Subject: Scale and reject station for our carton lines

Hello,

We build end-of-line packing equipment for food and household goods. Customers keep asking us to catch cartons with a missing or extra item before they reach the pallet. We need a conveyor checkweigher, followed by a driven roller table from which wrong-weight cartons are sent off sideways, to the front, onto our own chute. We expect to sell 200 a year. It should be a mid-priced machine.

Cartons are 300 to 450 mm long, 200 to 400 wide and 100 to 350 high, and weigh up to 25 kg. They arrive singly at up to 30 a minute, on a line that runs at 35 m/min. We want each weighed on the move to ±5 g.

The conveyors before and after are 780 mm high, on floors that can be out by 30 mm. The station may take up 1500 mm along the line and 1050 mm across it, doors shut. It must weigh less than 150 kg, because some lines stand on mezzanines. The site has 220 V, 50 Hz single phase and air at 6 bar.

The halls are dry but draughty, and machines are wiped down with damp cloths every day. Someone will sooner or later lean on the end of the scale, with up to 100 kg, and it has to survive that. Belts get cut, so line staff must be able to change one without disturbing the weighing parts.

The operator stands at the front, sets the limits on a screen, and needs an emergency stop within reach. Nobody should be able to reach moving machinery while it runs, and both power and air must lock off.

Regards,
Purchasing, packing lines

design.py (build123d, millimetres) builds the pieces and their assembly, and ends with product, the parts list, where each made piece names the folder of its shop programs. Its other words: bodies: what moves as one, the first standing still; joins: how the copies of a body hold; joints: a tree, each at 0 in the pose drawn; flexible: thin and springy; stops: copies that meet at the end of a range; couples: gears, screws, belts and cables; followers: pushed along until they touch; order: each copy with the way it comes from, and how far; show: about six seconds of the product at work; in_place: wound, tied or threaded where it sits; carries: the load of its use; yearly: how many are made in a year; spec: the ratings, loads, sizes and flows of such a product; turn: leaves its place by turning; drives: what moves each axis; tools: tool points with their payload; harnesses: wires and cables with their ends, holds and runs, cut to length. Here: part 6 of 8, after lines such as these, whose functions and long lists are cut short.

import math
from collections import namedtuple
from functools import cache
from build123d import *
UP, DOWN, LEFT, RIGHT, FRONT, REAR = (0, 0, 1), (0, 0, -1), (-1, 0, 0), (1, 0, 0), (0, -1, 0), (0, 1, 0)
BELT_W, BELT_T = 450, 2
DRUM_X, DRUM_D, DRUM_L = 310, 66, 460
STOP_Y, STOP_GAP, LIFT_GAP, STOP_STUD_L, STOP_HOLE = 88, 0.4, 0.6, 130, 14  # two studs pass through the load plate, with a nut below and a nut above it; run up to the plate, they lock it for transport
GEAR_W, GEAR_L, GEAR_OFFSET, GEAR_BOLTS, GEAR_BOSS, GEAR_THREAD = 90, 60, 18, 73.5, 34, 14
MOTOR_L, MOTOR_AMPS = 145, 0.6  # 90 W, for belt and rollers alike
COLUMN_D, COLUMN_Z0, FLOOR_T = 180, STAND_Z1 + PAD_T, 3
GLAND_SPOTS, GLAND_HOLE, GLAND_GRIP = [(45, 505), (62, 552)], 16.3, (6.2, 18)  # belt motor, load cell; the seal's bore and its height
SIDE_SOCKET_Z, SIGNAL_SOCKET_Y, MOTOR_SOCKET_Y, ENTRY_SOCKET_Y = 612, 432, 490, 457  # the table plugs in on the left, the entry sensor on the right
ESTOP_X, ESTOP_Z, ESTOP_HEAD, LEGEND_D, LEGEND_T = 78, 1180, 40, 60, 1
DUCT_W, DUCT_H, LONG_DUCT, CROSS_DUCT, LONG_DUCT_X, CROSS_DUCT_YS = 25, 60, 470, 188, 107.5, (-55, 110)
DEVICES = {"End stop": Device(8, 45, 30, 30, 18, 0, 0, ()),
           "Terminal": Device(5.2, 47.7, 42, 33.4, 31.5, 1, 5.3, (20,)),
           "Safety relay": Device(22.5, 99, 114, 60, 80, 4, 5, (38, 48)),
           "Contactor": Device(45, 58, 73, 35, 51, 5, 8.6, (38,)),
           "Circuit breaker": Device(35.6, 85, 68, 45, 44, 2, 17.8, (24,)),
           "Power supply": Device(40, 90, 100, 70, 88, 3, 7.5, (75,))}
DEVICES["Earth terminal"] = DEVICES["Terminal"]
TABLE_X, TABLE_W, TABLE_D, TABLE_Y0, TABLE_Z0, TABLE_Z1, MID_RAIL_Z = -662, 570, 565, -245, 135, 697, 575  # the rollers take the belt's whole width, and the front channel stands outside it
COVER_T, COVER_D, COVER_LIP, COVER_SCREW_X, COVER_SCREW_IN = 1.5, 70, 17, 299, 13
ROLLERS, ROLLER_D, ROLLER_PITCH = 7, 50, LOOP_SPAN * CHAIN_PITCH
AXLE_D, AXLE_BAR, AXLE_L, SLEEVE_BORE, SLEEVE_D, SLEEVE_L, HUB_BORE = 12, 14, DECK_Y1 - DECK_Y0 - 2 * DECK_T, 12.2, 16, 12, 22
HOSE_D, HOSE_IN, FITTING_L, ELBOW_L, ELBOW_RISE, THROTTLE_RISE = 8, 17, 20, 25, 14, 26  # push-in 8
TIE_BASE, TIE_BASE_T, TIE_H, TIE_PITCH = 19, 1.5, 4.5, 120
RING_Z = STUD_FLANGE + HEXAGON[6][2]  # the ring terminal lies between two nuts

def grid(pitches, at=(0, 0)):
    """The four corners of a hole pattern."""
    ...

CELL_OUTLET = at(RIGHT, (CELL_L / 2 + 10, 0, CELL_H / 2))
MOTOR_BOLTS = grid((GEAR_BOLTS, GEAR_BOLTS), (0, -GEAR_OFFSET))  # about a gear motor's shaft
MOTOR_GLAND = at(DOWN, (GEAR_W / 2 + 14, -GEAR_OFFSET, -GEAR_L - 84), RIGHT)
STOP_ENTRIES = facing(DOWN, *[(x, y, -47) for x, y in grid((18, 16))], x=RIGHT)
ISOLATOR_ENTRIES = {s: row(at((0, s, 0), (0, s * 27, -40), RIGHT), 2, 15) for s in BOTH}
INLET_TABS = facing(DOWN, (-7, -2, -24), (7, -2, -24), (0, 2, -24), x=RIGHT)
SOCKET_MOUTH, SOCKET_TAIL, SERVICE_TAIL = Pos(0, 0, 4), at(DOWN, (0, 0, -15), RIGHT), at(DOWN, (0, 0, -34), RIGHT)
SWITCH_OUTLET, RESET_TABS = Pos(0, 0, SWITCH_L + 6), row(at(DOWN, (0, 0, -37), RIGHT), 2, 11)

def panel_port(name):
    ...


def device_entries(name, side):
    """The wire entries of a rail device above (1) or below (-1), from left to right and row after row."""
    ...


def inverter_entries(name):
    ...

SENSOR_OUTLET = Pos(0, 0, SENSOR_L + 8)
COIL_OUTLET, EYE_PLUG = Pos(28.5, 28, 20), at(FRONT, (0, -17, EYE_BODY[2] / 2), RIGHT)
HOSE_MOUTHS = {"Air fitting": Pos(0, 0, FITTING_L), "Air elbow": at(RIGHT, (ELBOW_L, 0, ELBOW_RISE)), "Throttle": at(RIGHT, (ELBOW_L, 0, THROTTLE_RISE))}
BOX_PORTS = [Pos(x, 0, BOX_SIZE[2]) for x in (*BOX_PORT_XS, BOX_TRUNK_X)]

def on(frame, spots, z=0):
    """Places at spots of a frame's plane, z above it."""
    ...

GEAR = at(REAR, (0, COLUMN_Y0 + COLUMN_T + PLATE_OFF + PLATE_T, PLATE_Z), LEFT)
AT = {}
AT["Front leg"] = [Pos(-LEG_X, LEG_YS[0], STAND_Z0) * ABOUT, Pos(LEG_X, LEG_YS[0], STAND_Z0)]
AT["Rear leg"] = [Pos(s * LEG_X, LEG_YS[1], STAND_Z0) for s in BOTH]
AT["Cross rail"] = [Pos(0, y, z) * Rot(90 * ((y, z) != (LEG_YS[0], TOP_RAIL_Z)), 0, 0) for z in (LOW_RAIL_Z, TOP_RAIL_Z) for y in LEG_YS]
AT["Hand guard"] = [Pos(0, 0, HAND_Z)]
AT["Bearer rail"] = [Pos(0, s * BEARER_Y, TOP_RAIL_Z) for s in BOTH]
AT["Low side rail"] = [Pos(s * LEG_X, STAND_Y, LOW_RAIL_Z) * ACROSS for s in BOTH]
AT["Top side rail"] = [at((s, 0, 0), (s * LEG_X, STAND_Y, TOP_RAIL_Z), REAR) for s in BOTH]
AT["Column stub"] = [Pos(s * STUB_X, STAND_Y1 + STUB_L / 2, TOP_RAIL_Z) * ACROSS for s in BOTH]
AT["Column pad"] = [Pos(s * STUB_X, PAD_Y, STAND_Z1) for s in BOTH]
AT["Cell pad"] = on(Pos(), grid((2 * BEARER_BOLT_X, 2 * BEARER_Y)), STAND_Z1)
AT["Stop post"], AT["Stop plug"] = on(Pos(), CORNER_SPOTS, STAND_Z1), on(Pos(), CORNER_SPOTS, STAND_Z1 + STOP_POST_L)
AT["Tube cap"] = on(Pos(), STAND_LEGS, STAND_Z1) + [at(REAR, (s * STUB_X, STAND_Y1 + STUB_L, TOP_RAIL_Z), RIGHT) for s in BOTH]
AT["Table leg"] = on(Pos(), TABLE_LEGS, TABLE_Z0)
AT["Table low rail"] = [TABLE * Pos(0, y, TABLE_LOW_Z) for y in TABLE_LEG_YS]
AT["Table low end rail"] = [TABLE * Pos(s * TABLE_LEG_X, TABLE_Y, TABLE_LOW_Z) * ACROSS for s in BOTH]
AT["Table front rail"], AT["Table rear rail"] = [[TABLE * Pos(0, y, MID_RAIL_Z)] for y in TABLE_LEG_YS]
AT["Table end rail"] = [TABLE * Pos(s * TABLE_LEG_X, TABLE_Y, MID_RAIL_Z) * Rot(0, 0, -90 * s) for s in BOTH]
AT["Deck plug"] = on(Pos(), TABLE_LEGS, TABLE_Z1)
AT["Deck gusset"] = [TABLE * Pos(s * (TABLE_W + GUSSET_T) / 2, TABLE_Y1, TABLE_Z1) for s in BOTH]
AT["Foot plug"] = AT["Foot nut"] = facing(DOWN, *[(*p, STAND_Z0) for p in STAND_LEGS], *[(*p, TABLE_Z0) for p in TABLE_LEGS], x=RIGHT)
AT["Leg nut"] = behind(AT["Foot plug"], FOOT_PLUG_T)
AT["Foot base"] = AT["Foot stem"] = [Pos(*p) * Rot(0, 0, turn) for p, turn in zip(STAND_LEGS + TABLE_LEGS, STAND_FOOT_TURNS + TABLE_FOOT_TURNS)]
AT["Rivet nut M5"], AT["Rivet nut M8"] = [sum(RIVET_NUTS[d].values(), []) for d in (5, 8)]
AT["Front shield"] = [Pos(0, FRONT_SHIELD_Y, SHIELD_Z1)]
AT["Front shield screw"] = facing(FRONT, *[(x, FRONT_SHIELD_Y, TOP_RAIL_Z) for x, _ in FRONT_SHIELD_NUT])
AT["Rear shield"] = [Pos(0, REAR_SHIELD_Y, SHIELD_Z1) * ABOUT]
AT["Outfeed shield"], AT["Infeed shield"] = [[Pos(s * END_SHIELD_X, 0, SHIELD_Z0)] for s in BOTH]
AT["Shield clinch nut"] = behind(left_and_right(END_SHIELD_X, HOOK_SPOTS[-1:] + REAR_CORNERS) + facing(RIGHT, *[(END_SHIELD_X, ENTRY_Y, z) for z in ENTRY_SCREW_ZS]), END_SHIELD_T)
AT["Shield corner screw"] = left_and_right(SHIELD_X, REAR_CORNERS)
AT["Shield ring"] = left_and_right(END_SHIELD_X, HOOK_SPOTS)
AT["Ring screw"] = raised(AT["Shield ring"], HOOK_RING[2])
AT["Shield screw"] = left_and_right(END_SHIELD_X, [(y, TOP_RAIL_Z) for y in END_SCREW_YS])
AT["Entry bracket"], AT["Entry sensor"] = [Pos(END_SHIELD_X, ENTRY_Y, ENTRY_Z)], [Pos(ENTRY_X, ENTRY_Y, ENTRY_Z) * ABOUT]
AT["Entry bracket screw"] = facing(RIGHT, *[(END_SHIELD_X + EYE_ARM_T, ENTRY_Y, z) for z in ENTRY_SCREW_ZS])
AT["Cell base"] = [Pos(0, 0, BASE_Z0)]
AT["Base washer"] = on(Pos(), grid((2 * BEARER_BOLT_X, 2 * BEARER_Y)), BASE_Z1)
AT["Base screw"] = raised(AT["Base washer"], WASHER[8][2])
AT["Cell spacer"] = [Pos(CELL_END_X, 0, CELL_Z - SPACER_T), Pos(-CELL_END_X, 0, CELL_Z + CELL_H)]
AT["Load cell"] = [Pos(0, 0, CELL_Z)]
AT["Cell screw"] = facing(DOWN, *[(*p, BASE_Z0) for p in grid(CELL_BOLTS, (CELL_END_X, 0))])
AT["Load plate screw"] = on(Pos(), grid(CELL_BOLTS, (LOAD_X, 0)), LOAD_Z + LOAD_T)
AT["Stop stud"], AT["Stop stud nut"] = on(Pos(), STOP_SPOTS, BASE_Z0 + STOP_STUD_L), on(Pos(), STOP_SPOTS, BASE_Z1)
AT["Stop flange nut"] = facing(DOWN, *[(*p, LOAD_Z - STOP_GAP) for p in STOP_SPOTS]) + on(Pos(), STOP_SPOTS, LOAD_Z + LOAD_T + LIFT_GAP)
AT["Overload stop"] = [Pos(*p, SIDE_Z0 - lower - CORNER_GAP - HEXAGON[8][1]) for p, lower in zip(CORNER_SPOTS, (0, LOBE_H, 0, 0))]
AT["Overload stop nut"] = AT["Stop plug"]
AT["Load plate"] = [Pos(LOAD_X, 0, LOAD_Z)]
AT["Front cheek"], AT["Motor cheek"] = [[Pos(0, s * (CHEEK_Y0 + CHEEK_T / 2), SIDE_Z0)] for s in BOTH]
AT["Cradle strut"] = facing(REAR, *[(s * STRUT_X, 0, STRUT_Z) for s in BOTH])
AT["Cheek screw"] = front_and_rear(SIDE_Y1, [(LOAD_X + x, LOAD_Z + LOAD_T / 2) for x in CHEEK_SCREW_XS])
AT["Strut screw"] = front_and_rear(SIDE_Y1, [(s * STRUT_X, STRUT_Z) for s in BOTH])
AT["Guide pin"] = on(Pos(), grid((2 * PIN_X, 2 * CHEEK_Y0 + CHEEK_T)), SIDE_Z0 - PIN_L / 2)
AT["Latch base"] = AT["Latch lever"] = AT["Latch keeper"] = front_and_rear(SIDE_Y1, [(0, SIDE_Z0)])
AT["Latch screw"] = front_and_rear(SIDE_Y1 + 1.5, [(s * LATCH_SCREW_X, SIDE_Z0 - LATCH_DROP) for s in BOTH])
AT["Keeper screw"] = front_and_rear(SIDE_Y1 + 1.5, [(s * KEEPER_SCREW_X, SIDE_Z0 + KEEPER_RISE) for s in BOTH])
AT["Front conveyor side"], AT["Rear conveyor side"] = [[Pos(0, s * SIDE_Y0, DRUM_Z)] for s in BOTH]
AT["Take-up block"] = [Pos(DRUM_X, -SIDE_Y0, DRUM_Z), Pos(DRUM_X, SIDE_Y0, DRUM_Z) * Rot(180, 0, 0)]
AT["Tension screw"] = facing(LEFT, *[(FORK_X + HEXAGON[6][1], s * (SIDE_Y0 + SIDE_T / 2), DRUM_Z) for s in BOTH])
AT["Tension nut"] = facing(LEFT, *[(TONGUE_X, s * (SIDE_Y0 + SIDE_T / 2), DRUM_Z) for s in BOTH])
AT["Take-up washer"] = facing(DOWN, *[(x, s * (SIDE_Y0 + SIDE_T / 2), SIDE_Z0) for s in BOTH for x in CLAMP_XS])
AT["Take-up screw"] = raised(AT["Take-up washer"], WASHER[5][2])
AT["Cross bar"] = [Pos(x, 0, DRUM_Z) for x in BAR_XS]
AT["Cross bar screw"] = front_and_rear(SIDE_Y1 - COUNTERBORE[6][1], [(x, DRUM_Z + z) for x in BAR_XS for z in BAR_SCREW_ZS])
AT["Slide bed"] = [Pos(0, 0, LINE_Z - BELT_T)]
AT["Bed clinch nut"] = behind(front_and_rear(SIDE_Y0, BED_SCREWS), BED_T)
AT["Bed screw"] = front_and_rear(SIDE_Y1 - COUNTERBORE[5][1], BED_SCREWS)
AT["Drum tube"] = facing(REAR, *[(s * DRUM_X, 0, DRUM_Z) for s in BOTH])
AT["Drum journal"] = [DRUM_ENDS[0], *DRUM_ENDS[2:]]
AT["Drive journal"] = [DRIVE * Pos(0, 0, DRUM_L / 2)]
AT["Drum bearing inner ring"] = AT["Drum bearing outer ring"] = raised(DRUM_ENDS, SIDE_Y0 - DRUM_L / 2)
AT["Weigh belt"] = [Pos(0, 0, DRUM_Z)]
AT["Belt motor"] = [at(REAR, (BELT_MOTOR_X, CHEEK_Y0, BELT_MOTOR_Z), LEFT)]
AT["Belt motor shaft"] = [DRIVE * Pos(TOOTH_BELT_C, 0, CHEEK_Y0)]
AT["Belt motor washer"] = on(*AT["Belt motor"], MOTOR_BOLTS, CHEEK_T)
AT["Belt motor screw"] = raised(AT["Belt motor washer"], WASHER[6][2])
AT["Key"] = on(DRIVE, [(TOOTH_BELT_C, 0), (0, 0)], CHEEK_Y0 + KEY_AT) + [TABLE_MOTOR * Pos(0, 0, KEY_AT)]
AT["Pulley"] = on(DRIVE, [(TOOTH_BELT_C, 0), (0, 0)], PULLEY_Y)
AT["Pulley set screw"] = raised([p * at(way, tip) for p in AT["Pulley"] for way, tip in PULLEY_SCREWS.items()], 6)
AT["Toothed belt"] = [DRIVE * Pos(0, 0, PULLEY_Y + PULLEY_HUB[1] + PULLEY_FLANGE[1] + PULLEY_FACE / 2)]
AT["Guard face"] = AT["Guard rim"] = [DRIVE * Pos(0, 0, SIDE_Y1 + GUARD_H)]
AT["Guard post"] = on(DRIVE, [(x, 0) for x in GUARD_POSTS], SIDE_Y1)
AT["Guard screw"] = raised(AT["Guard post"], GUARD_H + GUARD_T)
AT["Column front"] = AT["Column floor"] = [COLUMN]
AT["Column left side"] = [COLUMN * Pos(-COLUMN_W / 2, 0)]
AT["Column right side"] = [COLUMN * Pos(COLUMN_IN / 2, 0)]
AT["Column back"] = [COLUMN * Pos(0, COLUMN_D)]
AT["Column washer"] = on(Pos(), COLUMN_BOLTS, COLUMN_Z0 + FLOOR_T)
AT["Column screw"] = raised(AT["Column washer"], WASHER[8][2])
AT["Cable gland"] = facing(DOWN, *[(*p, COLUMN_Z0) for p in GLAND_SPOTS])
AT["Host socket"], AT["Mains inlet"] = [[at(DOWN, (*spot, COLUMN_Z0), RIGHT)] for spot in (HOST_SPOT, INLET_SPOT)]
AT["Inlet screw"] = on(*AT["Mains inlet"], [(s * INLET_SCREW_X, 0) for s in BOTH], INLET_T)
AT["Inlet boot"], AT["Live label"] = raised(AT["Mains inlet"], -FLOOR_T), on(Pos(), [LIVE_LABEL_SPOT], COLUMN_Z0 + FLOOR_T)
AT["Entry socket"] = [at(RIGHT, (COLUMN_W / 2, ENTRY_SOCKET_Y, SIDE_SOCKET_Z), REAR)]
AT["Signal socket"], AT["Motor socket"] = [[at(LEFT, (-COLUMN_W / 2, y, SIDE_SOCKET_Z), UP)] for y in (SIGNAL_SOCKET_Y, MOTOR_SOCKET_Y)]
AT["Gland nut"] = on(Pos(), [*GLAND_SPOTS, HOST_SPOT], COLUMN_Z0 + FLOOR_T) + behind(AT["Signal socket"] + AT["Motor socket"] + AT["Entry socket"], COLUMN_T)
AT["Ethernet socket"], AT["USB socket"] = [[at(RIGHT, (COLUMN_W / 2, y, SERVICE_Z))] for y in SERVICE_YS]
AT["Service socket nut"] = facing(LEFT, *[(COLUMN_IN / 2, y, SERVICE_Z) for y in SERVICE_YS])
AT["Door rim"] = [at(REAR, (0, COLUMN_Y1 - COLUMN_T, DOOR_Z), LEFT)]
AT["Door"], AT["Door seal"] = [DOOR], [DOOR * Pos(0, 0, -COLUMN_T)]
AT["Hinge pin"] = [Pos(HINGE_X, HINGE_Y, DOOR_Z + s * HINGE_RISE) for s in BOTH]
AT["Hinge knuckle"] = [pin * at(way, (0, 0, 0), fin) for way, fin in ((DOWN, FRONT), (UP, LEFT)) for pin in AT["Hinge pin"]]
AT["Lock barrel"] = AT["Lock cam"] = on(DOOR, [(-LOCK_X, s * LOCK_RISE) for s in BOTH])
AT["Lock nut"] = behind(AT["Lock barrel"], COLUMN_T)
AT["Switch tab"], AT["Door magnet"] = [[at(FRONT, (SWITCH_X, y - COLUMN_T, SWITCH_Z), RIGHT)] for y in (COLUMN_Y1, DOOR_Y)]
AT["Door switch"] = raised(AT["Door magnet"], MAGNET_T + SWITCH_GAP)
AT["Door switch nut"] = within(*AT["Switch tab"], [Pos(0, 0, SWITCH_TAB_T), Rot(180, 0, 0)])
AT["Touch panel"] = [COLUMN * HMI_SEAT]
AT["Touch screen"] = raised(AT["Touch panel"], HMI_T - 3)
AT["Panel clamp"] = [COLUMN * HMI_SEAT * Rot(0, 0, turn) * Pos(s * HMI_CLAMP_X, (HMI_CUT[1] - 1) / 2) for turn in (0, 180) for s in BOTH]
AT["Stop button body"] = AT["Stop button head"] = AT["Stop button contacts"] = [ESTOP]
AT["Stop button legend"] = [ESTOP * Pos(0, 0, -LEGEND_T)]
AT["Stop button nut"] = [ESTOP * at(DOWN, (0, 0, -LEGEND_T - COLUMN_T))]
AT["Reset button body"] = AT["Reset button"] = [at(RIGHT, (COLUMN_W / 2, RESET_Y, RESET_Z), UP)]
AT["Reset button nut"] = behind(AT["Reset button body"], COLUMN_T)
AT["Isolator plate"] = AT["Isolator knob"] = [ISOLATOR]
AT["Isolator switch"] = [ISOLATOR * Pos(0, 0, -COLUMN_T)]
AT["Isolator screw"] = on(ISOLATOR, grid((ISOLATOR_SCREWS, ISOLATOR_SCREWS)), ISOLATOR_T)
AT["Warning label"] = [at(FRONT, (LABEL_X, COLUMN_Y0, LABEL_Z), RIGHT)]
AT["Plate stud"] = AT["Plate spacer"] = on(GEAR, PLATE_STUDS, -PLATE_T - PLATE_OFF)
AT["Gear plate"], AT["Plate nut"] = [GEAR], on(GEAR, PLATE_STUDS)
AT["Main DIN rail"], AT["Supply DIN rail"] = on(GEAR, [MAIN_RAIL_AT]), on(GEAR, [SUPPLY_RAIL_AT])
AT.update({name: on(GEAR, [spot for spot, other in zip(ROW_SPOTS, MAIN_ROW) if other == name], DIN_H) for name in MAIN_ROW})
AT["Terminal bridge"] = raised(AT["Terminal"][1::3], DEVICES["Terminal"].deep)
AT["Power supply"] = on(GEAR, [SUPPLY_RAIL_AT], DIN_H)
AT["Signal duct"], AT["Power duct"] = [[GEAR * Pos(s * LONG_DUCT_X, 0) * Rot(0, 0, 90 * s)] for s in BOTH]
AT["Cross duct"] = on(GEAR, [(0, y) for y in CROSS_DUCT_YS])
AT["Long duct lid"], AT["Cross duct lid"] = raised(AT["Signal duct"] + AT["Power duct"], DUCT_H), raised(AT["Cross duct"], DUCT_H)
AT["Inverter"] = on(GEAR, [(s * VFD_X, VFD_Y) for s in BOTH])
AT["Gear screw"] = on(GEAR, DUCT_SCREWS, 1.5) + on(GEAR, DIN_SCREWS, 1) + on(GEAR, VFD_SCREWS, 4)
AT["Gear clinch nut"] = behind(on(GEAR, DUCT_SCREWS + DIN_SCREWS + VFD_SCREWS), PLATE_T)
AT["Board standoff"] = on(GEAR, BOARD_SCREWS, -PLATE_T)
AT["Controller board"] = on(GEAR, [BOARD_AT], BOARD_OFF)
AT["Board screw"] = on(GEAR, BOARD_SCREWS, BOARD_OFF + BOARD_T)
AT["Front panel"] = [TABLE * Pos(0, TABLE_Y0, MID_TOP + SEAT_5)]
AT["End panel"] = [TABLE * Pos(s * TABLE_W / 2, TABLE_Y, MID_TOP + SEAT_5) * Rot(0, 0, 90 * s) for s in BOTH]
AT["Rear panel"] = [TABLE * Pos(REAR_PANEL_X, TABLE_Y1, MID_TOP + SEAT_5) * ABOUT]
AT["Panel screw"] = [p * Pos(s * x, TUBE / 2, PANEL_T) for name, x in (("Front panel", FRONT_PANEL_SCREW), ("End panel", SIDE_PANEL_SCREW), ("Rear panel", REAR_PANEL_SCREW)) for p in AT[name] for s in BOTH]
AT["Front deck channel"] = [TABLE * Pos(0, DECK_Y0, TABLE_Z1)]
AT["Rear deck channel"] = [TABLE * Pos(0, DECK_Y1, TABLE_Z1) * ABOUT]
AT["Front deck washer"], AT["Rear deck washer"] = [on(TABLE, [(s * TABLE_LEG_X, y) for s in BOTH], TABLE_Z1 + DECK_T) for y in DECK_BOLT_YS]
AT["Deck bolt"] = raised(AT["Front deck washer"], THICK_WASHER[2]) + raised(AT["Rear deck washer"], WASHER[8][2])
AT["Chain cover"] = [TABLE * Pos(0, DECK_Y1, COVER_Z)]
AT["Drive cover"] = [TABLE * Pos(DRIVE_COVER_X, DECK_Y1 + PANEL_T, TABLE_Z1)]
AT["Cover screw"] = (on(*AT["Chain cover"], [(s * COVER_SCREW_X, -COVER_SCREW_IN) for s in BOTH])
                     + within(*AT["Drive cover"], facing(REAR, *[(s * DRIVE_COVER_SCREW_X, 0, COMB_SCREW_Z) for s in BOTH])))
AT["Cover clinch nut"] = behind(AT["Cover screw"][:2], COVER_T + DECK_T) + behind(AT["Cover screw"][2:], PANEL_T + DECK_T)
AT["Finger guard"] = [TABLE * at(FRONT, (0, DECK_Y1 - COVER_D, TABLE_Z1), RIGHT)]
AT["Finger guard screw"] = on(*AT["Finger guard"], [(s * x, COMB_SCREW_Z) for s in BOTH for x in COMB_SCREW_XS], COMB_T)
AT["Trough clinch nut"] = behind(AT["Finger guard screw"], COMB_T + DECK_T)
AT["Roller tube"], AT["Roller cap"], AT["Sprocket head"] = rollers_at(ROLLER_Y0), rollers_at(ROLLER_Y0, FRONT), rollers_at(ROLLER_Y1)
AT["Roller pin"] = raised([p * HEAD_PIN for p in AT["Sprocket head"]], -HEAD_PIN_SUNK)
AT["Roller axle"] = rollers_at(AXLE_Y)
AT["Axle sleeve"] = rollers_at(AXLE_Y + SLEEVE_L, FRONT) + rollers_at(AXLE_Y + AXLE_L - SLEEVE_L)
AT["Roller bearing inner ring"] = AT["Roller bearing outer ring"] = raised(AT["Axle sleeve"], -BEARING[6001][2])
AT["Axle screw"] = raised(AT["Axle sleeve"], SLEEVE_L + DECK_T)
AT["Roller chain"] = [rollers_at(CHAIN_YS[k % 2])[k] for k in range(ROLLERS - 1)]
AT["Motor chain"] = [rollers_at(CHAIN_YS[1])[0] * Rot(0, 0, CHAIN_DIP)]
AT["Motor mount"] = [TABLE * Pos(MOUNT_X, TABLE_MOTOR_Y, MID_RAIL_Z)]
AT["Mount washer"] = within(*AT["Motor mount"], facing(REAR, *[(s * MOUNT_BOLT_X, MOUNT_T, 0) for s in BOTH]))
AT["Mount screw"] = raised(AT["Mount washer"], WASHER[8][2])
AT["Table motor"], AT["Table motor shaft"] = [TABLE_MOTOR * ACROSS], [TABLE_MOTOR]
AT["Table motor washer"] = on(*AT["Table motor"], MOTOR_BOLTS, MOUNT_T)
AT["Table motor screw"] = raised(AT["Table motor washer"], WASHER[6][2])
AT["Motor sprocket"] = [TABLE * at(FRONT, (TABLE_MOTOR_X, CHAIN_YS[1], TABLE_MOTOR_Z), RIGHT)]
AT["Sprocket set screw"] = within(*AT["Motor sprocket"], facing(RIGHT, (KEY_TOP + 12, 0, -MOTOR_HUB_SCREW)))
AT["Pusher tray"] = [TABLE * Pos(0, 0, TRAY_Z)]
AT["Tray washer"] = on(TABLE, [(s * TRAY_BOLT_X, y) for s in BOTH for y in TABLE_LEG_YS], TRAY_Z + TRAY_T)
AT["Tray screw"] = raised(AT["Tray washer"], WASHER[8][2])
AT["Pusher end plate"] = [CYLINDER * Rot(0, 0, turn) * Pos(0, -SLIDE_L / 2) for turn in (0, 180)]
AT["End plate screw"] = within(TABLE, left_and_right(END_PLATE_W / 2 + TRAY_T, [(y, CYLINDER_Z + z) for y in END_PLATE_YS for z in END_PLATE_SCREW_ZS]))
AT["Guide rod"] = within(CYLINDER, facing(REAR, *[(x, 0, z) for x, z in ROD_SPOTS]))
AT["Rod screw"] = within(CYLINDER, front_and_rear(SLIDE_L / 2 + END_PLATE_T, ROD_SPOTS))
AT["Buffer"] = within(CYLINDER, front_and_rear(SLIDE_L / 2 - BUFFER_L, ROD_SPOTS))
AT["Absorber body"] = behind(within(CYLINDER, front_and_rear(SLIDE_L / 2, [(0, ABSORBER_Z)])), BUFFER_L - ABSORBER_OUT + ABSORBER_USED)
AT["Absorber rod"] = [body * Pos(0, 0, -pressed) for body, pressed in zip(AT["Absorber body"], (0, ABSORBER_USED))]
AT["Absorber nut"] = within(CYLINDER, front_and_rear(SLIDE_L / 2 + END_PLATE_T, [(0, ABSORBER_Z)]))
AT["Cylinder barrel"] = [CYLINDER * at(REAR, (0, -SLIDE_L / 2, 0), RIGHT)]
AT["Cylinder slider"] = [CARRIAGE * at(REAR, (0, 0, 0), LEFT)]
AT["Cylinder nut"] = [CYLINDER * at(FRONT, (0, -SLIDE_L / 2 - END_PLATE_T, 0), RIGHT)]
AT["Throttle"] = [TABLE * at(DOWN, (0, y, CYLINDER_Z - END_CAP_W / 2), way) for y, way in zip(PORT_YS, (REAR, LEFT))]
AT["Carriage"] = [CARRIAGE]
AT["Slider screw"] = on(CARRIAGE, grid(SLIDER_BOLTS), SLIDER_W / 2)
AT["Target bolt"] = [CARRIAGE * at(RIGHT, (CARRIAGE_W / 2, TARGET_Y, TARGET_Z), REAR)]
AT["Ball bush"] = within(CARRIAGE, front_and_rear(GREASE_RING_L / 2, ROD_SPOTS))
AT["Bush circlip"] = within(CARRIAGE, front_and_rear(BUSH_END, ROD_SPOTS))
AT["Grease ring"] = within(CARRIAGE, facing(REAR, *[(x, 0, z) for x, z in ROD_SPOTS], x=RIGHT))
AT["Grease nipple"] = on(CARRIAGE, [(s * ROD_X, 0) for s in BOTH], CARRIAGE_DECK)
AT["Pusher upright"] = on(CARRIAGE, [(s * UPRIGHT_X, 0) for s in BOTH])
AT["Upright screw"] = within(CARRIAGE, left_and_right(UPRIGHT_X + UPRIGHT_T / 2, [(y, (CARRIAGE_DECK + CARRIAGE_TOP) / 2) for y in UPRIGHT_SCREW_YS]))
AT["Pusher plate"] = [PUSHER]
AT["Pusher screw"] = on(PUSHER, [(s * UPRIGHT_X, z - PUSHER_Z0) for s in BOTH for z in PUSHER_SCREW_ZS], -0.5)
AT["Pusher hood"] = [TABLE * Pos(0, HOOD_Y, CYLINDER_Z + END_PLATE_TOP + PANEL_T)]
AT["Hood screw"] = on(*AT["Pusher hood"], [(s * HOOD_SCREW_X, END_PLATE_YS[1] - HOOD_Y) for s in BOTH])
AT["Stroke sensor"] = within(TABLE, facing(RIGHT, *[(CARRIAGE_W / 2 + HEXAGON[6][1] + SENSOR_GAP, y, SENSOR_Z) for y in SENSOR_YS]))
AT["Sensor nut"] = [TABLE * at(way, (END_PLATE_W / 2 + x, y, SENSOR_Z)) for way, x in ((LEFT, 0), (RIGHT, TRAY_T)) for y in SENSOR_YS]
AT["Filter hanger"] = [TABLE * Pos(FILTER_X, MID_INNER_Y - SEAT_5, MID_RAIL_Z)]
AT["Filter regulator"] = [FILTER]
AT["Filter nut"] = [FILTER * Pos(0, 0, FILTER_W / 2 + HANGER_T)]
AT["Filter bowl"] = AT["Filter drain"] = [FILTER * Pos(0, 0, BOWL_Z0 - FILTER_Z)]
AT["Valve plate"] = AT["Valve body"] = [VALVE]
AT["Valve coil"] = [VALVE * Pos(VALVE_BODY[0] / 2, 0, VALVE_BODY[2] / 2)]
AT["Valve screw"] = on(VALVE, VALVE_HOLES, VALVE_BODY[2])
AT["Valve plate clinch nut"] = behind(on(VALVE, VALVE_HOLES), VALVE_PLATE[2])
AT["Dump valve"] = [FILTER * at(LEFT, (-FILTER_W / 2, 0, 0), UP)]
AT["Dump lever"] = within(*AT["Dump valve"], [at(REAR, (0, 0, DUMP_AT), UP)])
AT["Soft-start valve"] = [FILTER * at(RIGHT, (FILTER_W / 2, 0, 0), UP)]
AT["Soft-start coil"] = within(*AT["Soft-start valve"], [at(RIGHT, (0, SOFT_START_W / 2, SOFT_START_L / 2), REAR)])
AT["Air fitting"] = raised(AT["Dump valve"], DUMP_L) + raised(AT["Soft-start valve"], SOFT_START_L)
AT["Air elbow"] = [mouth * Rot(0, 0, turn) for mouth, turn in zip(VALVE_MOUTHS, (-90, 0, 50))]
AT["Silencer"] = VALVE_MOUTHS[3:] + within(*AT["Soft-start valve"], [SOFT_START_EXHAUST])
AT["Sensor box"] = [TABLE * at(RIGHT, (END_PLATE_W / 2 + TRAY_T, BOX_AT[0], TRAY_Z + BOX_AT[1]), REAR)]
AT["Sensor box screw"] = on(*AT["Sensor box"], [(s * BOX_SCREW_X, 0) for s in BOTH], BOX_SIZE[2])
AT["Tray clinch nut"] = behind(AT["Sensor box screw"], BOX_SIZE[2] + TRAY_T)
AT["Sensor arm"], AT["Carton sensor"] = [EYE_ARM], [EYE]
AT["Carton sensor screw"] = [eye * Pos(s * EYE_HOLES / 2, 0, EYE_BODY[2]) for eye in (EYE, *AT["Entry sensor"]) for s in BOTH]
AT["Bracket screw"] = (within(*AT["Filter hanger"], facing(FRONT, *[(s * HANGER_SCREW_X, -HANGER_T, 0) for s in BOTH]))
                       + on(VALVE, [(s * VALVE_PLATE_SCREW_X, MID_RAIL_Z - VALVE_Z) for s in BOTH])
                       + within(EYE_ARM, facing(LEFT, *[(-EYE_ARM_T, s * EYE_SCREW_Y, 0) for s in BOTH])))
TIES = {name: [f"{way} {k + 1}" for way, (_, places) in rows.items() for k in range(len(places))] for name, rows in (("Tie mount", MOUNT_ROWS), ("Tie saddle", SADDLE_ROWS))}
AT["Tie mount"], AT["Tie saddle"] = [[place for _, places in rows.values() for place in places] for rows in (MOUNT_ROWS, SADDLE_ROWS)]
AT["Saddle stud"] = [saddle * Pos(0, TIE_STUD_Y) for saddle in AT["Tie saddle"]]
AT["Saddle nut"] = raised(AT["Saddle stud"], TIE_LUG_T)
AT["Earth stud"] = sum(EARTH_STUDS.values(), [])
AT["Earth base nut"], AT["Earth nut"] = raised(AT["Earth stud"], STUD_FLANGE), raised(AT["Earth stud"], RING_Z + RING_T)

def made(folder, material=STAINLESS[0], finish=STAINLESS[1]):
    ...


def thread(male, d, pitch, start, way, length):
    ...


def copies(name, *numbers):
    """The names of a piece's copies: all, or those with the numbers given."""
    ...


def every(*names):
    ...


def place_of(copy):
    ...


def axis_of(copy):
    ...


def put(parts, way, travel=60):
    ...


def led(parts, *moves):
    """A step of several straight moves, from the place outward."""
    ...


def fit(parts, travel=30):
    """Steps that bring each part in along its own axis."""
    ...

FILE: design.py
def through_door(parts, travel):
    """Steps that bring each part into the column over the door's rim, and home along its own axis."""
    return [led([part], Vector(axis_of(part)) * travel, (-place_of(part).position.X / 4, 0, 25), (0, COLUMN_D, 0)) for part in parts]


def group(name, first, *steps):
    return {"group": name, "steps": [{"put": [first]}, *steps]}


def bearing(name, number):
    return copies(f"{name} bearing inner ring", number) + copies(f"{name} bearing outer ring", number)


def turning(name, copy, **more):
    """A hinge about the axis of a copy."""
    return {"name": name, "type": "hinge", "on": "frame", "moves": name, "at": list(place_of(copy).position), "axis": list(axis_of(copy)), **more}


def sliding(name, copy, **more):
    return turning(name, copy, type="slide", **more)


def studs(*numbers):
    return [f"{name}-{k}" for k in numbers for name in ("Earth stud", "Earth base nut")]


def mounts(*ways):
    return [mount for mount, tie in zip(copies("Tie mount"), TIES["Tie mount"]) if tie.startswith(ways)]


def saddle_steps(*ways):
    """The studs of these rows are welded on, and their saddles nutted to them."""
    numbers = [k for k, tie in enumerate(TIES["Tie saddle"], 1) if tie.startswith(ways)]
    return [step for name in ("Saddle stud", "Tie saddle", "Saddle nut") for step in fit(copies(name, *numbers), 15)]


def stop_steps(k):
    """A stop stud takes its lower flange nut and its lock nut from below, and is screwed into the base."""
    return [group(f"stop {k}", f"Stop stud-{k}", put(f"Stop flange nut-{k}", DOWN, STOP_STUD_L), put(f"Stop stud nut-{k}", DOWN, 30)), put(f"@stop {k}", UP, 30)]


def deck_bolt_steps(k, way):
    """At each end the washers and bolts go in under the last roller."""
    out = Vector(way) * 60
    return [led([f"Front deck washer-{k}", f"Rear deck washer-{k}"], (0, 0, 2), out), led(copies("Deck bolt", k, k + 2), (0, 0, 17), out)]


def plug_steps(*numbers):
    """A foot's nut is welded to its plug before the plug goes into the leg."""
    return [step for k in numbers for step in (group(f"plug {k}", f"Foot plug-{k}", put(f"Leg nut-{k}", UP, 30)), put(f"@plug {k}", DOWN, 30))]


def roller_steps(k):
    """A table roller is built aside, its head pressed in with the pin holes in line, and its teeth are lifted over the trough's wall."""
    rear = k + ROLLERS
    return [group(f"roller {k}", f"Roller tube-{k}", put(f"Roller cap-{k}", FRONT), put(f"Sprocket head-{k}", REAR), *fit(copies("Roller pin", k)), put(bearing("Roller", k), FRONT),
                  put(f"Roller axle-{k}", REAR, AXLE_L + 10), put(bearing("Roller", rear), REAR), *fit(copies("Axle sleeve", k, rear))),
            led([f"@roller {k}"], (0, -10, 0), (0, 0, 23), (0, -COVER_D, 0)), *fit(copies("Axle screw", rear))]


MOTOR_THREADS = [thread(False, 6, 1, (*p, 0), DOWN, GEAR_THREAD) for p in MOTOR_BOLTS]
LEGS, SIDES = every("Front leg", "Rear leg"), every("Column left side", "Column right side")
NUMBERS = range(1, ROLLERS + 1)
LINE_SPEED = 40 * 1000 / 60  # mm a second
DRUM_SPEED, ROLLER_SPEED = [round(LINE_SPEED * 360 / (math.pi * d)) for d in (DRUM_D + BELT_T, ROLLER_D)]  # degrees a second


# ---- Wiring and hoses
# Each loom has its own height in the ducts, and every wire in them is insulated for mains.
POWER, CONTROL, SIGNAL, BOND = "1 mm2 {} 600 V", "0.5 mm2 {} 600 V", "0.25 mm2 {} 600 V", "2.5 mm2 green-yellow flex 600 V"
MAINS, NEUTRAL, EARTH = map(POWER.format, ("black", "blue", "green-yellow"))
PLUS, ZERO = map(CONTROL.format, ("red", "white"))
COLUMN_FITTED, TABLE_FITTED = "Warning label-1", "Filter nut-1"  # the last pieces that go on before the wiring
TABLE_LANE, HOST_LANE, BUS_LANE, CONTROL_LANE, ENTRY_LANE, MAINS_LANE = 13, 20, 26, 36, 47, 49
MOTOR_CABLE_D, CELL_CABLE_D, TRUNK_D, SENSOR_LEAD_D = 6.2, 5, 6.3, 4.3
TABLE_LEAD_D, DOOR_LEAD_D, WRAP_D = 7.2, 7, 11  # bundles
LOWER, UPPER, DUCT_END = *CROSS_DUCT_YS, LONG_DUCT / 2
MOTOR_CORES = [("U", "1", "black"), ("V", "2", "brown"), ("W", "3", "grey"), ("PE", "4", "green-yellow")]
CELL_CORES = [("+5V", "green"), ("SENSE_P", "blue"), ("SIGNAL_P", "red"), ("SIGNAL_N", "white"), ("SENSE_N", "brown"), ("GND", "black")]
TABLE_CORES = {"board.1": ("PUSHER_OUT", "1", "white", 0.01), "board.2": ("CARTON", "2", "green", 0.01), "board.3": ("PUSHER_HOME", "6", "pink", 0.01), "board.4": ("VALVE", "3", "yellow", 0.15),
               "board.5": ("+24V_SENSORS", "5", "brown", 0.06), "board.6": ("GND", "7", "blue", 0.35), "relay.34": ("AIR_ON", "4", "grey", 0.15)}  # by source: net, pin of the M12, colour, amps
HOST_CORES = [("HOST_A", "brown"), ("HOST_B", "white"), ("GND", "blue"), ("HOST_TXD", "black"), ("HOST_RXD", "grey")]
ENTRY_CORES = [("+24V_SENSORS", "1", "brown"), ("GND", "3", "blue"), ("ENTRY", "4", "black")]


def table(x, y, z):
    return [TABLE_X + x, y, z]


def gear(x, y, z):
    return list((GEAR * Pos(x, y, z)).position)


def end(copy, by, place, **more):
    """A plug, lead or hose at a place of a copy; it comes out along the place's z."""
    place = place_of(copy) * place
    return {"on": copy, "by": by, "at": list(place.position), "out": list(place.z_axis.direction), "row": list(place.x_axis.direction), **more}


def terminals(copy, names, places, by="ferrule"):
    """Single wires at places of a copy; a terminal named - takes none of them."""
    used = {name: place for name, place in zip(names.split(), places) if name != "-"}
    middle = sum((place.position for place in used.values()), Vector()) / len(used)
    return end(copy, by, Location(middle, tuple(places[0].orientation)), pins={name: list((place_of(copy) * place).position) for name, place in used.items()})


def device(name, side, names):
    return terminals(f"{name}-1", names, device_entries(name, side))


def strip(copy, side, names="1 2 3"):
    """A rail terminal and those that follow it."""
    return terminals(copy, names, [Pos(k * DEVICES["Terminal"].pitch, 0) * device_entries("Terminal", side)[0] for k in range(len(names.split()))])


def socket(ref, **more):
    return {"board": "Controller board-1", "ref": ref, **more}


def ring(stud, out):
    return end(f"Earth stud-{stud}", "ring M6", Pos(0, 0, RING_Z), on=f"Earth base nut-{stud}", out=list(out), row=list(axis_of(f"Earth stud-{stud}")))


def ties(d, *names):
    """Ties that hold a bundle d across on their mounts."""
    return {name: {"tie": mount, "at": list((place_of(mount) * Pos(0, 0, TIE_H + d / 2)).position), "along": list(place_of(mount).x_axis.direction)}
            for piece in TIES for name, mount in zip(TIES[piece], copies(piece)) if name in names}


def along(name, count):
    """A straight way through the first ties of a row."""
    return [stop for k in range(1, count + 1) for stop in (TIE_PITCH, f"{name} {k}")][1:]


def gland(k):
    return {"gland": {"by": f"Cable gland-{k}", "at": list((AT["Cable gland"][k - 1] * Pos(0, 0, GLAND_GRIP[1])).position), "along": list(UP)}}


def loom(duct, lane, drops, tied=(), beyond=(), **cover):
    """Wires that lie lane above the plate in a long duct and the cross ducts. Each drop leaves them at a spot (x, y) of the plate; beyond are the runs along ties."""
    x, spots = {"Signal duct-1": -LONG_DUCT_X, "Power duct-1": LONG_DUCT_X}[duct], {drop[0] for drop in drops}
    lines = {f"Cross duct-{k}": sorted({(x, y)} | {spot for spot in spots if spot[1] == y}) for k, y in enumerate(CROSS_DUCT_YS, 1)} | {duct: sorted({(x, y) for _, y in spots})}
    runs = [{"via": [a, b], "in": name} for name, line in lines.items() for a, b in zip(line, line[1:])] + [{"via": drop} for drop in drops]
    holds, stops = dict(tied), {}
    for spot in sorted(set().union(*lines.values())):
        meeting = [run for run in runs if spot in (run["via"][0], run["via"][-1])]
        if len(meeting) == 2:  # a corner, which one run goes round
            a, b = [run["via"] if run["via"][0] == spot else run["via"][::-1] for run in meeting]
            runs = [run for run in runs if run not in meeting] + [next((run for run in meeting if run.get("in") == duct), {}) | {"via": a[::-1] + b[1:]}]
            stops[spot] = gear(*spot, lane)
        else:
            stops[spot] = f"branch {len(holds) - len(tied) + 1}"
            holds[stops[spot]] = {"at": gear(*spot, lane), "along": list(UP if spot[0] == x else RIGHT)}
    return {"holds": holds, "runs": [run | cover | {"via": [stops.get(tuple(stop), stop) for stop in run["via"]], "dressed": True} for run in runs] + list(beyond)}


def motor_cable(start, to):
    return {"kind": "4x0.5 screened cable", "d": MOTOR_CABLE_D, "from": start, "to": to, "cores": [[net, pin, pin, colour, MOTOR_AMPS * (net != "PE")] for net, pin, colour in MOTOR_CORES]}


def service_lead(name, port, kind, d, *via):
    return {"name": f"{name} lead", "after": COLUMN_FITTED, "ends": {"wall": end(f"{name} socket-1", "lead", SERVICE_TAIL), "panel": end("Touch panel-1", port, panel_port(port))},
            "runs": [["wall", *via, "panel"]], "cables": [{"kind": kind, "d": d, "from": "wall", "to": "panel"}]}


def box_lead(name, port, net, start, *via, supplied=True, **plug):
    """M8 to IEC 60947-5-2: supply on pin 1, 0 V on 3, signal on 4. The box passes the signals of ports 1 to 5 to trunk pins 1 to 4 and 6."""
    supply = [["+24V_SENSORS", "1", "1", "brown", 0.02]] if supplied else []
    return {"name": name, "after": TABLE_FITTED, "ends": {"unit": start, "box": end("Sensor box-1", "M8 3", BOX_PORTS[port - 1], keyed=f"a sleeve marked {port}", **plug)},
            "holds": ties(SENSOR_LEAD_D, *via), "runs": [["unit", *via, "box"]],
            "cables": [{"kind": "3x0.25 cable", "d": SENSOR_LEAD_D, "from": "unit", "to": "box", "cores": [*supply, ["GND", "3", "3", "blue", 0.15], [net, "4", "4", "black", 0.15]]}]}


def hose(name, start, to, *via):
    return {"name": name, "after": TABLE_FITTED, "ends": {"in": end(start, "fitting", HOSE_MOUTHS[start[:-2]]), "out": end(to, "fitting", HOSE_MOUTHS[to[:-2]])},
            "holds": ties(HOSE_D, *via), "runs": [["in", *via, "out"]], "cables": [{"kind": "PU hose 8x5.5", "d": HOSE_D, "from": "in", "to": "out"}]}


CELL_WAY = ["cell", 118, "cell 1", 132, [250, 90, 550], *along("right", 3), 136, [250, 425, 498], "cross 3", 78, "stub 1", 115, "gland", 145, *along("wall", 5), 135, "board"]
HARNESSES = [
    # the inlet's earth goes to the case first, on a stud that takes nothing else
    {"name": "Inlet earth", "after": COLUMN_FITTED, "ends": {"inlet": terminals("Mains inlet-1", "- - PE", INLET_TABS, "spade 6.3"), "stud": ring(1, REAR)},
     "runs": [["inlet", 135, [-48, 546, 622], [-75, 545, 615], "stud"]], "wires": [["PE", "inlet.PE", "stud.1", BOND]]},
    # 220 V: inlet, isolator and breaker, then the 24 V supply and, through the contactor, both inverters
    {"name": "Mains loom", "after": COLUMN_FITTED,
     "ends": {"inlet": terminals("Mains inlet-1", "L N", INLET_TABS, "spade 6.3"), "stud": ring(2, LEFT),
              "switch in": terminals("Isolator switch-1", "1 3", ISOLATOR_ENTRIES[1]), "switch out": terminals("Isolator switch-1", "2 4", ISOLATOR_ENTRIES[-1]),
              "breaker in": device("Circuit breaker", 1, "1 3"), "breaker out": device("Circuit breaker", -1, "2 4"),
              "contactor in": device("Contactor", 1, "1 3"), "contactor out": device("Contactor", -1, "2 4"), "supply": device("Power supply", 1, "PE N L"),
              "earth top": strip("Earth terminal-4", 1, "4"), "earth foot": strip("Earth terminal-1", -1),
              **{f"inverter {k}": terminals(f"Inverter-{k}", "L N PE", inverter_entries("mains")) for k in (1, 2)}},
     **loom("Power duct-1", MAINS_LANE, [
         [(LONG_DUCT_X, -DUCT_END), [-LONG_DUCT_X, 458, 590], [-50, 485, 590], [-45, 520, 621], [-45, 552, 621], "inlet"],
         [(LONG_DUCT_X, -DUCT_END), [-100, 458, 612], [-85, 460, 596], [-85, 460, 567.5], "stud"],
         [(LONG_DUCT_X, DUCT_END), gear(LONG_DUCT_X, 248, MAINS_LANE), [-LONG_DUCT_X, 490, 1135], [-LONG_DUCT_X, 490, 1215], [-106, 452, 1215], "switch in"], [(LONG_DUCT_X, DUCT_END), "switch out"],
         [(LONG_DUCT_X, DUCT_END), gear(LONG_DUCT_X, 248, MAINS_LANE), gear(90, 275, 82), gear(67, 275, 82), "supply"],
         [(75, UPPER), gear(75, 85, MAINS_LANE), "earth top"], [(30, UPPER), gear(30, 92, MAINS_LANE), "breaker in"], [(-15, UPPER), gear(-15, 85, MAINS_LANE), "contactor in"],
         [(75, LOWER), gear(75, -35, MAINS_LANE), "earth foot"], [(30, LOWER), gear(30, -37, MAINS_LANE), "breaker out"], [(-15, LOWER), gear(-15, -30, MAINS_LANE), "contactor out"],
         *[[(x, LOWER), gear(x, -82, MAINS_LANE), gear(x, -82, 100), f"inverter {k}"] for k, x in ((1, -30), (2, 60))]]),
     "wires": [*[wire for net, a, b, size in (("L", 1, 2, MAINS), ("N", 3, 4, NEUTRAL)) for wire in (
                   [net, f"inlet.{net}", f"switch in.{a}", size, 3.1], [f"{net}1", f"switch out.{b}", f"breaker in.{a}", size, 3.1],
                   [f"{net}2", f"breaker out.{b}", f"contactor in.{a}", size, 3.1], [f"{net}2", f"contactor in.{a}", f"supply.{net}", size, 0.5],
                   *[[f"{net}3", f"contactor out.{b}", f"inverter {k}.{net}", size, 1.3] for k in (1, 2)])],
               ["PE", "earth foot.3", "stud.1", BOND], ["PE", "earth top.4", "supply.PE", EARTH],
               *[["PE", f"earth foot.{k}", f"inverter {k}.PE", EARTH] for k in (1, 2)]]},
    {"name": "Door earth", "after": "Hinge pin-1", "ends": {"wall": ring(3, UP), "door": ring(4, DOWN)},
     "runs": [["wall", 200, [100, 550, 770], [70, 560, 780], "door"]], "wires": [["PE", "wall.1", "door.1", BOND]]},
    # 24 V: both channels of the stop button and the door switch go to the safety relay, which drops the contactor and both air valves;
    # it closes again only by the reset button, in series with the contactor's mirror contact
    {"name": "Control loom", "after": COLUMN_FITTED,

     "ends": {"supply": device("Power supply", -1, "24V - 0V"), "plus top": strip("Terminal-1", 1), "plus foot": strip("Terminal-1", -1), "zero top": strip("Terminal-4", 1), "zero foot": strip("Terminal-4", -1),
              "relay top": device("Safety relay", 1, "A1 13 23 33 S11 S12 S21 S22"), "relay foot": device("Safety relay", -1, "A2 14 24 - S33 S34"),
              "contactor top": device("Contactor", 1, "- - - 21 A1"), "contactor foot": device("Contactor", -1, "- - - 22 A2"), "earth": strip("Earth terminal-1", 1, "1 2"),
              "stop": terminals("Stop button contacts-1", "11 12 21 22", STOP_ENTRIES), "door": terminals("Door switch-1", "11 12 21 22", on(SWITCH_OUTLET, grid((3, 3))), "lead"),
              "panel": end("Touch panel-1", "pluggable 5.08 3", panel_port("pluggable 5.08 3")), "board": socket("J1"), "reset": terminals("Reset button body-1", "13 14", RESET_TABS, "solder")},
     **loom("Signal duct-1", CONTROL_LANE, [
         [(-LONG_DUCT_X, DUCT_END), gear(-LONG_DUCT_X, 250, CONTROL_LANE), gear(-100, 285, 68), gear(-ESTOP_X, 310, 68), "stop"],
         [(-LONG_DUCT_X, DUCT_END), [LONG_DUCT_X, 435, 1140], [LONG_DUCT_X, 425, 1215], [82, 425, 1230], "panel"], [(-LONG_DUCT_X, DUCT_END), [138, 426, 1165], "wall 6"],
         [(60, UPPER), gear(60, 135, CONTROL_LANE), gear(60, 135, 82), "supply"], [(15, UPPER), gear(15, 130, CONTROL_LANE), gear(18, 135, 14), "board"],
         [(60, UPPER), gear(60, 85, CONTROL_LANE), "earth"], [(15, UPPER), gear(15, 85, CONTROL_LANE), "contactor top"], [(15, LOWER), gear(15, -30, CONTROL_LANE), "contactor foot"],
         *[[(x, y), gear(x, y + out, CONTROL_LANE), f"{name} {side}"] for name, x in (("plus", -75), ("zero", -60), ("relay", -45)) for side, y, out in (("top", UPPER, -16), ("foot", LOWER, 16))]],
         ties(DOOR_LEAD_D, "wall 6", "wall 7", "ceiling 1", "ceiling 2"), [{"via": ["wall 6", 140, "wall 7", 118, "ceiling 2", TIE_PITCH, "ceiling 1", 120, "door"], "cover": "sleeve"},
                                                                           ["wall 6", 125, [112, 455, 1278], [88, 478, 1288], "reset"]]),
     "wires": [["+24V", "supply.24V", "plus foot.1", PLUS, 1.45], ["+24V", "plus foot.2", "board.3", PLUS, 0.4], ["+24V", "plus foot.3", "panel.1", PLUS, 0.35],
               *[["+24V", f"plus top.{k}", f"relay top.{pin}", PLUS, 0.3] for k, pin in enumerate(("A1", "13", "23"), 1)], ["AIR", "board.4", "relay top.33", PLUS, 0.15],
               ["GND", "supply.0V", "zero top.1", ZERO, 1.45], ["GND", "zero top.2", "board.2", ZERO, 0.7], ["GND", "zero top.3", "panel.2", ZERO, 0.35],
               ["GND", "zero foot.2", "contactor foot.A2", ZERO, 0.2], ["GND", "zero foot.3", "relay foot.A2", ZERO, 0.2],
               ["GND>PE", "zero foot.1", "earth.1", EARTH], ["PE", "earth.2", "panel.3", EARTH],
               *[[f"STOP_{k}{leg}", a, b, PLUS, 0.05] for k in (1, 2)
                 for leg, a, b in (("A", f"relay top.S{k}1", f"stop.{k}1"), ("B", f"stop.{k}2", f"door.{k}1"), ("C", f"door.{k}2", f"relay top.S{k}2"))],
               ["DRIVES_ON", "relay foot.14", "contactor top.A1", PLUS, 0.2], ["+24V_SAFE", "relay foot.24", "board.1", PLUS, 0.3],
               ["RESET_FEED", "relay foot.S33", "reset.13", PLUS, 0.05], ["MIRROR_1", "reset.14", "contactor top.21", PLUS, 0.05], ["MIRROR_2", "relay foot.S34", "contactor foot.22", PLUS, 0.05]]},
    # RS-485 from the controller through both inverters
    {"name": "Inverter bus", "after": COLUMN_FITTED,
     "ends": {"board": socket("J3"), **{f"inverter {k}": terminals(f"Inverter-{k}", "1 2 3", inverter_entries("bus")) for k in (1, 2)}},
     **loom("Signal duct-1", BUS_LANE, [
         [(-45, UPPER), gear(-45, 130, BUS_LANE), gear(-45, 138, 14), "board"],
         *[[(x, LOWER), gear(x, -82, BUS_LANE), gear(x, -82, 70), f"inverter {k}"] for k, x in ((1, -60), (2, 30))]], cover="twisted"),
     "wires": [[net, f"{a}.{pin}", f"{b}.{pin}", SIGNAL.format(colour), 0.05] for a, b in (("board", "inverter 1"), ("inverter 1", "inverter 2"))
               for pin, (net, colour) in enumerate((("BUS_A", "brown"), ("BUS_B", "white"), ("GND", "blue")), 1)]},
    {"name": "Host lead", "after": COLUMN_FITTED, "ends": {"board": socket("J4"), "socket": end("Host socket-1", "solder", SOCKET_TAIL, pitch=2)},
     "runs": [{"via": ["board", gear(-60, 130, HOST_LANE), gear(-60, UPPER, HOST_LANE), gear(-LONG_DUCT_X, UPPER, HOST_LANE), gear(-LONG_DUCT_X, -274, HOST_LANE), [15, 440, 596], [15, 552, 596], "socket"],
               "in": "Signal duct-1", "dressed": True, "cover": "twisted"}],
     "wires": [[net, f"board.{pin}", f"socket.{pin}", SIGNAL.format(colour), 0.05] for pin, (net, colour) in enumerate(HOST_CORES, 1)]},
    {"name": "Entry lead", "after": COLUMN_FITTED, "ends": {"board": socket("J8"), "socket": end("Entry socket-1", "solder", SOCKET_TAIL, pitch=2.5)},
     "runs": [{"via": ["board", gear(-32, 179, ENTRY_LANE), gear(-30, UPPER, ENTRY_LANE), gear(-LONG_DUCT_X, UPPER, ENTRY_LANE), [LONG_DUCT_X, ENTRY_SOCKET_Y, SIDE_SOCKET_Z], "socket"],
               "in": "Signal duct-1", "dressed": True}],
     "wires": [[net, f"board.{k}", f"socket.{pin}", SIGNAL.format(colour), 0.03] for k, (net, pin, colour) in enumerate(ENTRY_CORES, 1)]},
    {"name": "Table signal lead", "after": COLUMN_FITTED,
     "ends": {"board": socket("J2"), "relay": device("Safety relay", -1, "- - - 34"), "socket": end("Signal socket-1", "solder", SOCKET_TAIL, pitch=1.6)},
     **loom("Signal duct-1", TABLE_LANE, [
         [(0, UPPER), gear(0, 130, TABLE_LANE), "board"], [(-30, LOWER), gear(-30, LOWER, 45.5), "relay"], [(-LONG_DUCT_X, -DUCT_END), gear(-LONG_DUCT_X, -301, TABLE_LANE), "floor 2"]],
         ties(TABLE_LEAD_D, "floor 1", "floor 2"), [{"via": ["floor 2", "floor 1", [-95, SIGNAL_SOCKET_Y, 569], [-95, SIGNAL_SOCKET_Y, SIDE_SOCKET_Z], "socket"], "dressed": True}]),
     "wires": [[net, start, f"socket.{pin}", SIGNAL.format(colour), amps] for start, (net, pin, colour, amps) in TABLE_CORES.items()]},
    {"name": "Table motor lead", "after": COLUMN_FITTED, "ends": {"inverter": terminals("Inverter-2", "1 2 3 4", inverter_entries("motor")), "socket": end("Motor socket-1", "lead", SOCKET_TAIL, pitch=3)},
     "runs": [{"via": ["inverter", 115, [-55, 503, 600], "socket"], "cover": "twisted"}],
     "wires": [[net, f"inverter.{pin}", f"socket.{pin}", POWER.format(colour), MOTOR_AMPS * (net != "PE")] for net, pin, colour in MOTOR_CORES]},
    # RS-232 to the touch panel, and the panel's ports brought out to the wall
    {"name": "Panel lead", "after": COLUMN_FITTED, "ends": {"board": socket("J5"), "panel": end("Touch panel-1", "D-sub 9", panel_port("D-sub 9"))}, "runs": [["board", 105, "panel"]],
     "cables": [{"kind": "3x0.14 screened cable", "d": 4, "from": "board", "to": "panel", "cores": [["PANEL_TXD", "1", "2", "white", 0.01], ["PANEL_RXD", "2", "3", "brown", 0.01], ["GND", "3", "5", "green", 0.01]]}]},
    service_lead("Ethernet", "RJ45", "Cat6", 5.5, 150),
    service_lead("USB", "USB-A", "USB cable", 4, 105),
    # a slack loop between the bearers keeps the motor's cable from pulling on the weighed cradle
    {"name": "Belt motor cable", "after": COLUMN_FITTED,
     "ends": {"inverter": terminals("Inverter-1", "1 2 3 4", inverter_entries("motor")), "motor": end("Belt motor-1", "lead", MOTOR_GLAND)}, "holds": gland(1) | ties(MOTOR_CABLE_D, "left 1", "left 2", "cross 1", "cross 2"),
     "runs": [["inverter", 91, "gland", 150, [30, 495, 475], "cross 2", 141, "cross 1", 146, [-250, 425, 498], "left 2", 141, "left 1", 480, [-255, 75, 455], [-245, 5, 490], [-240, 0, 570], "motor"]],
     "cables": [motor_cable("inverter", "motor")]},
    # six wires, on the side of the stand and of the column that carries no power; the gland earths the screen
    {"name": "Load cell cable", "after": COLUMN_FITTED,
     "ends": {"cell": end("Load cell-1", "lead", CELL_OUTLET), "board": socket("J6", fitted_in_place=True)}, "holds": gland(2) | ties(CELL_CABLE_D, *CELL_WAY), "runs": [CELL_WAY],
     "cables": [{"kind": "6x0.14 screened cable", "d": CELL_CABLE_D, "from": "cell", "to": "board", "cores": [[net, str(pin), str(pin), colour, 0.015] for pin, (net, colour) in enumerate(CELL_CORES, 1)]}]},
    # the table's motor, earth and signals plug into the column's side, and cross to the table apart from each other, in slack loops that let the stands be shifted by 50
    {"name": "Table motor cable", "after": "@rear shield",
     "ends": {"plug": end("Motor socket-1", "M12 power 4", SOCKET_MOUTH, exit=[0, -1, 1]), "motor": end("Table motor-1", "lead", MOTOR_GLAND), "column": ring(5, FRONT), "stand": ring(6, UP)},
     "holds": ties(WRAP_D, "side 1", "shield 2", "deck 1", "panel 1") | ties(MOTOR_CABLE_D, "rail back 1", "rail under 2", "tray 1", "tray 2"),
     "runs": [["plug", 105, "side 1"], ["column", 75, "side 1"], {"via": ["side 1", 94, "shield 2", 258, [-303, 442, 700], "deck 1", 140, table(205, 368, 682), "panel 1"], "cover": "spiral"}, ["panel 1", 70, "stand"],
              ["panel 1", 107, "rail back 1", 78, "rail under 2", 130, "tray 1", 117, "tray 2", 150, "motor"]],
     "wires": [["PE", "column.1", "stand.1", BOND]], "cables": [motor_cable("plug", "motor")]},
    {"name": "Table signal cable", "after": "@rear shield", "ends": {"plug": end("Signal socket-1", "M12 8", SOCKET_MOUTH, exit=[0, -1, 1]), "box": end("Sensor box-1", "M12 8", BOX_PORTS[-1])},
     "holds": ties(TRUNK_D, "shield 1", "leg 1", "panel 2", "rail under 3", "end 2"),
     "runs": [["plug", 115, "shield 1", 255, [-305, 420, 670], "leg 1", 72, "panel 2", 104, table(220, 327, 548), "rail under 3", 115, "end 2", 140, "box"]],
     "cables": [{"kind": "8x0.25 cable", "d": TRUNK_D, "from": "plug", "to": "box", "cores": [[net, pin, pin, colour, amps] for net, pin, colour, amps in TABLE_CORES.values()]}]},
    {"name": "Entry sensor cable", "after": "@rear shield", "ends": {"sensor": end("Entry sensor-1", "M8 3", EYE_PLUG, exit=list(DOWN)), "plug": end("Entry socket-1", "M12 4", SOCKET_MOUTH)},
     "holds": ties(SENSOR_LEAD_D, "infeed 1", "shield 3"), "runs": [["sensor", 130, [320, 304, 705], "infeed 1", 145, [328, 325, 622], [322, 362, SIDE_SOCKET_Z], "shield 3", 148, "plug"]],
     "cables": [{"kind": "3x0.25 cable", "d": SENSOR_LEAD_D, "from": "sensor", "to": "plug", "cores": [[net, pin, pin, colour, 0.03] for net, pin, colour in ENTRY_CORES]}]},
    box_lead("Front sensor lead", 1, "PUSHER_OUT", end("Stroke sensor-1", "lead", SENSOR_OUTLET), 135, "flank 1", 135),
    box_lead("Carton sensor lead", 2, "CARTON", end("Carton sensor-1", "M8 3", EYE_PLUG, keyed="a socket, where the box takes pins"), 120),
    box_lead("Valve lead", 3, "VALVE", end("Valve coil-1", "lead", COIL_OUTLET), 147, "end 1", 150, supplied=False),
    box_lead("Soft-start lead", 4, "AIR_ON", end("Soft-start coil-1", "lead", COIL_OUTLET), 140, "tray 5", 135, supplied=False, exit=[0, 1, -1]),
    box_lead("Rear sensor lead", 5, "PUSHER_HOME", end("Stroke sensor-2", "lead", SENSOR_OUTLET), 140, "flank 2", 140, table(135, 135, 652)),
    # air, 5 to 8 bar: dump valve, filter-regulator set to 5 bar and soft-start valve to the valve, and from it through the throttles to both ends of the cylinder
    hose("Supply hose", "Air fitting-2", "Air elbow-3", 146),
    hose("Push hose", "Air elbow-1", "Throttle-2", 68, "rail front 1", 135, table(-35, 253, 550), "rail under 1", 150),
    hose("Return hose", "Air elbow-2", "Throttle-1", 150, "tray 3", 150, "tray 4", 150),
]

product = {
    "name": "Conveyor checkweigher with reject roller table",
    "yearly": 200,
    "pieces": {
        # stands
        "Front leg": made("front_leg"),
        "Rear leg": made("rear_leg"),
        "Cross rail": made("cross_rail"),
        "Bearer rail": made("bearer_rail"),
        "Low side rail": made("low_side_rail"),
        "Top side rail": made("top_side_rail"),
        "Column stub": made("column_stub"),
        "Column pad": made("column_pad"),
        "Cell pad": made("cell_pad"),
        "Stop post": made("stop_post"),
        "Stop plug": made("stop_plug"),
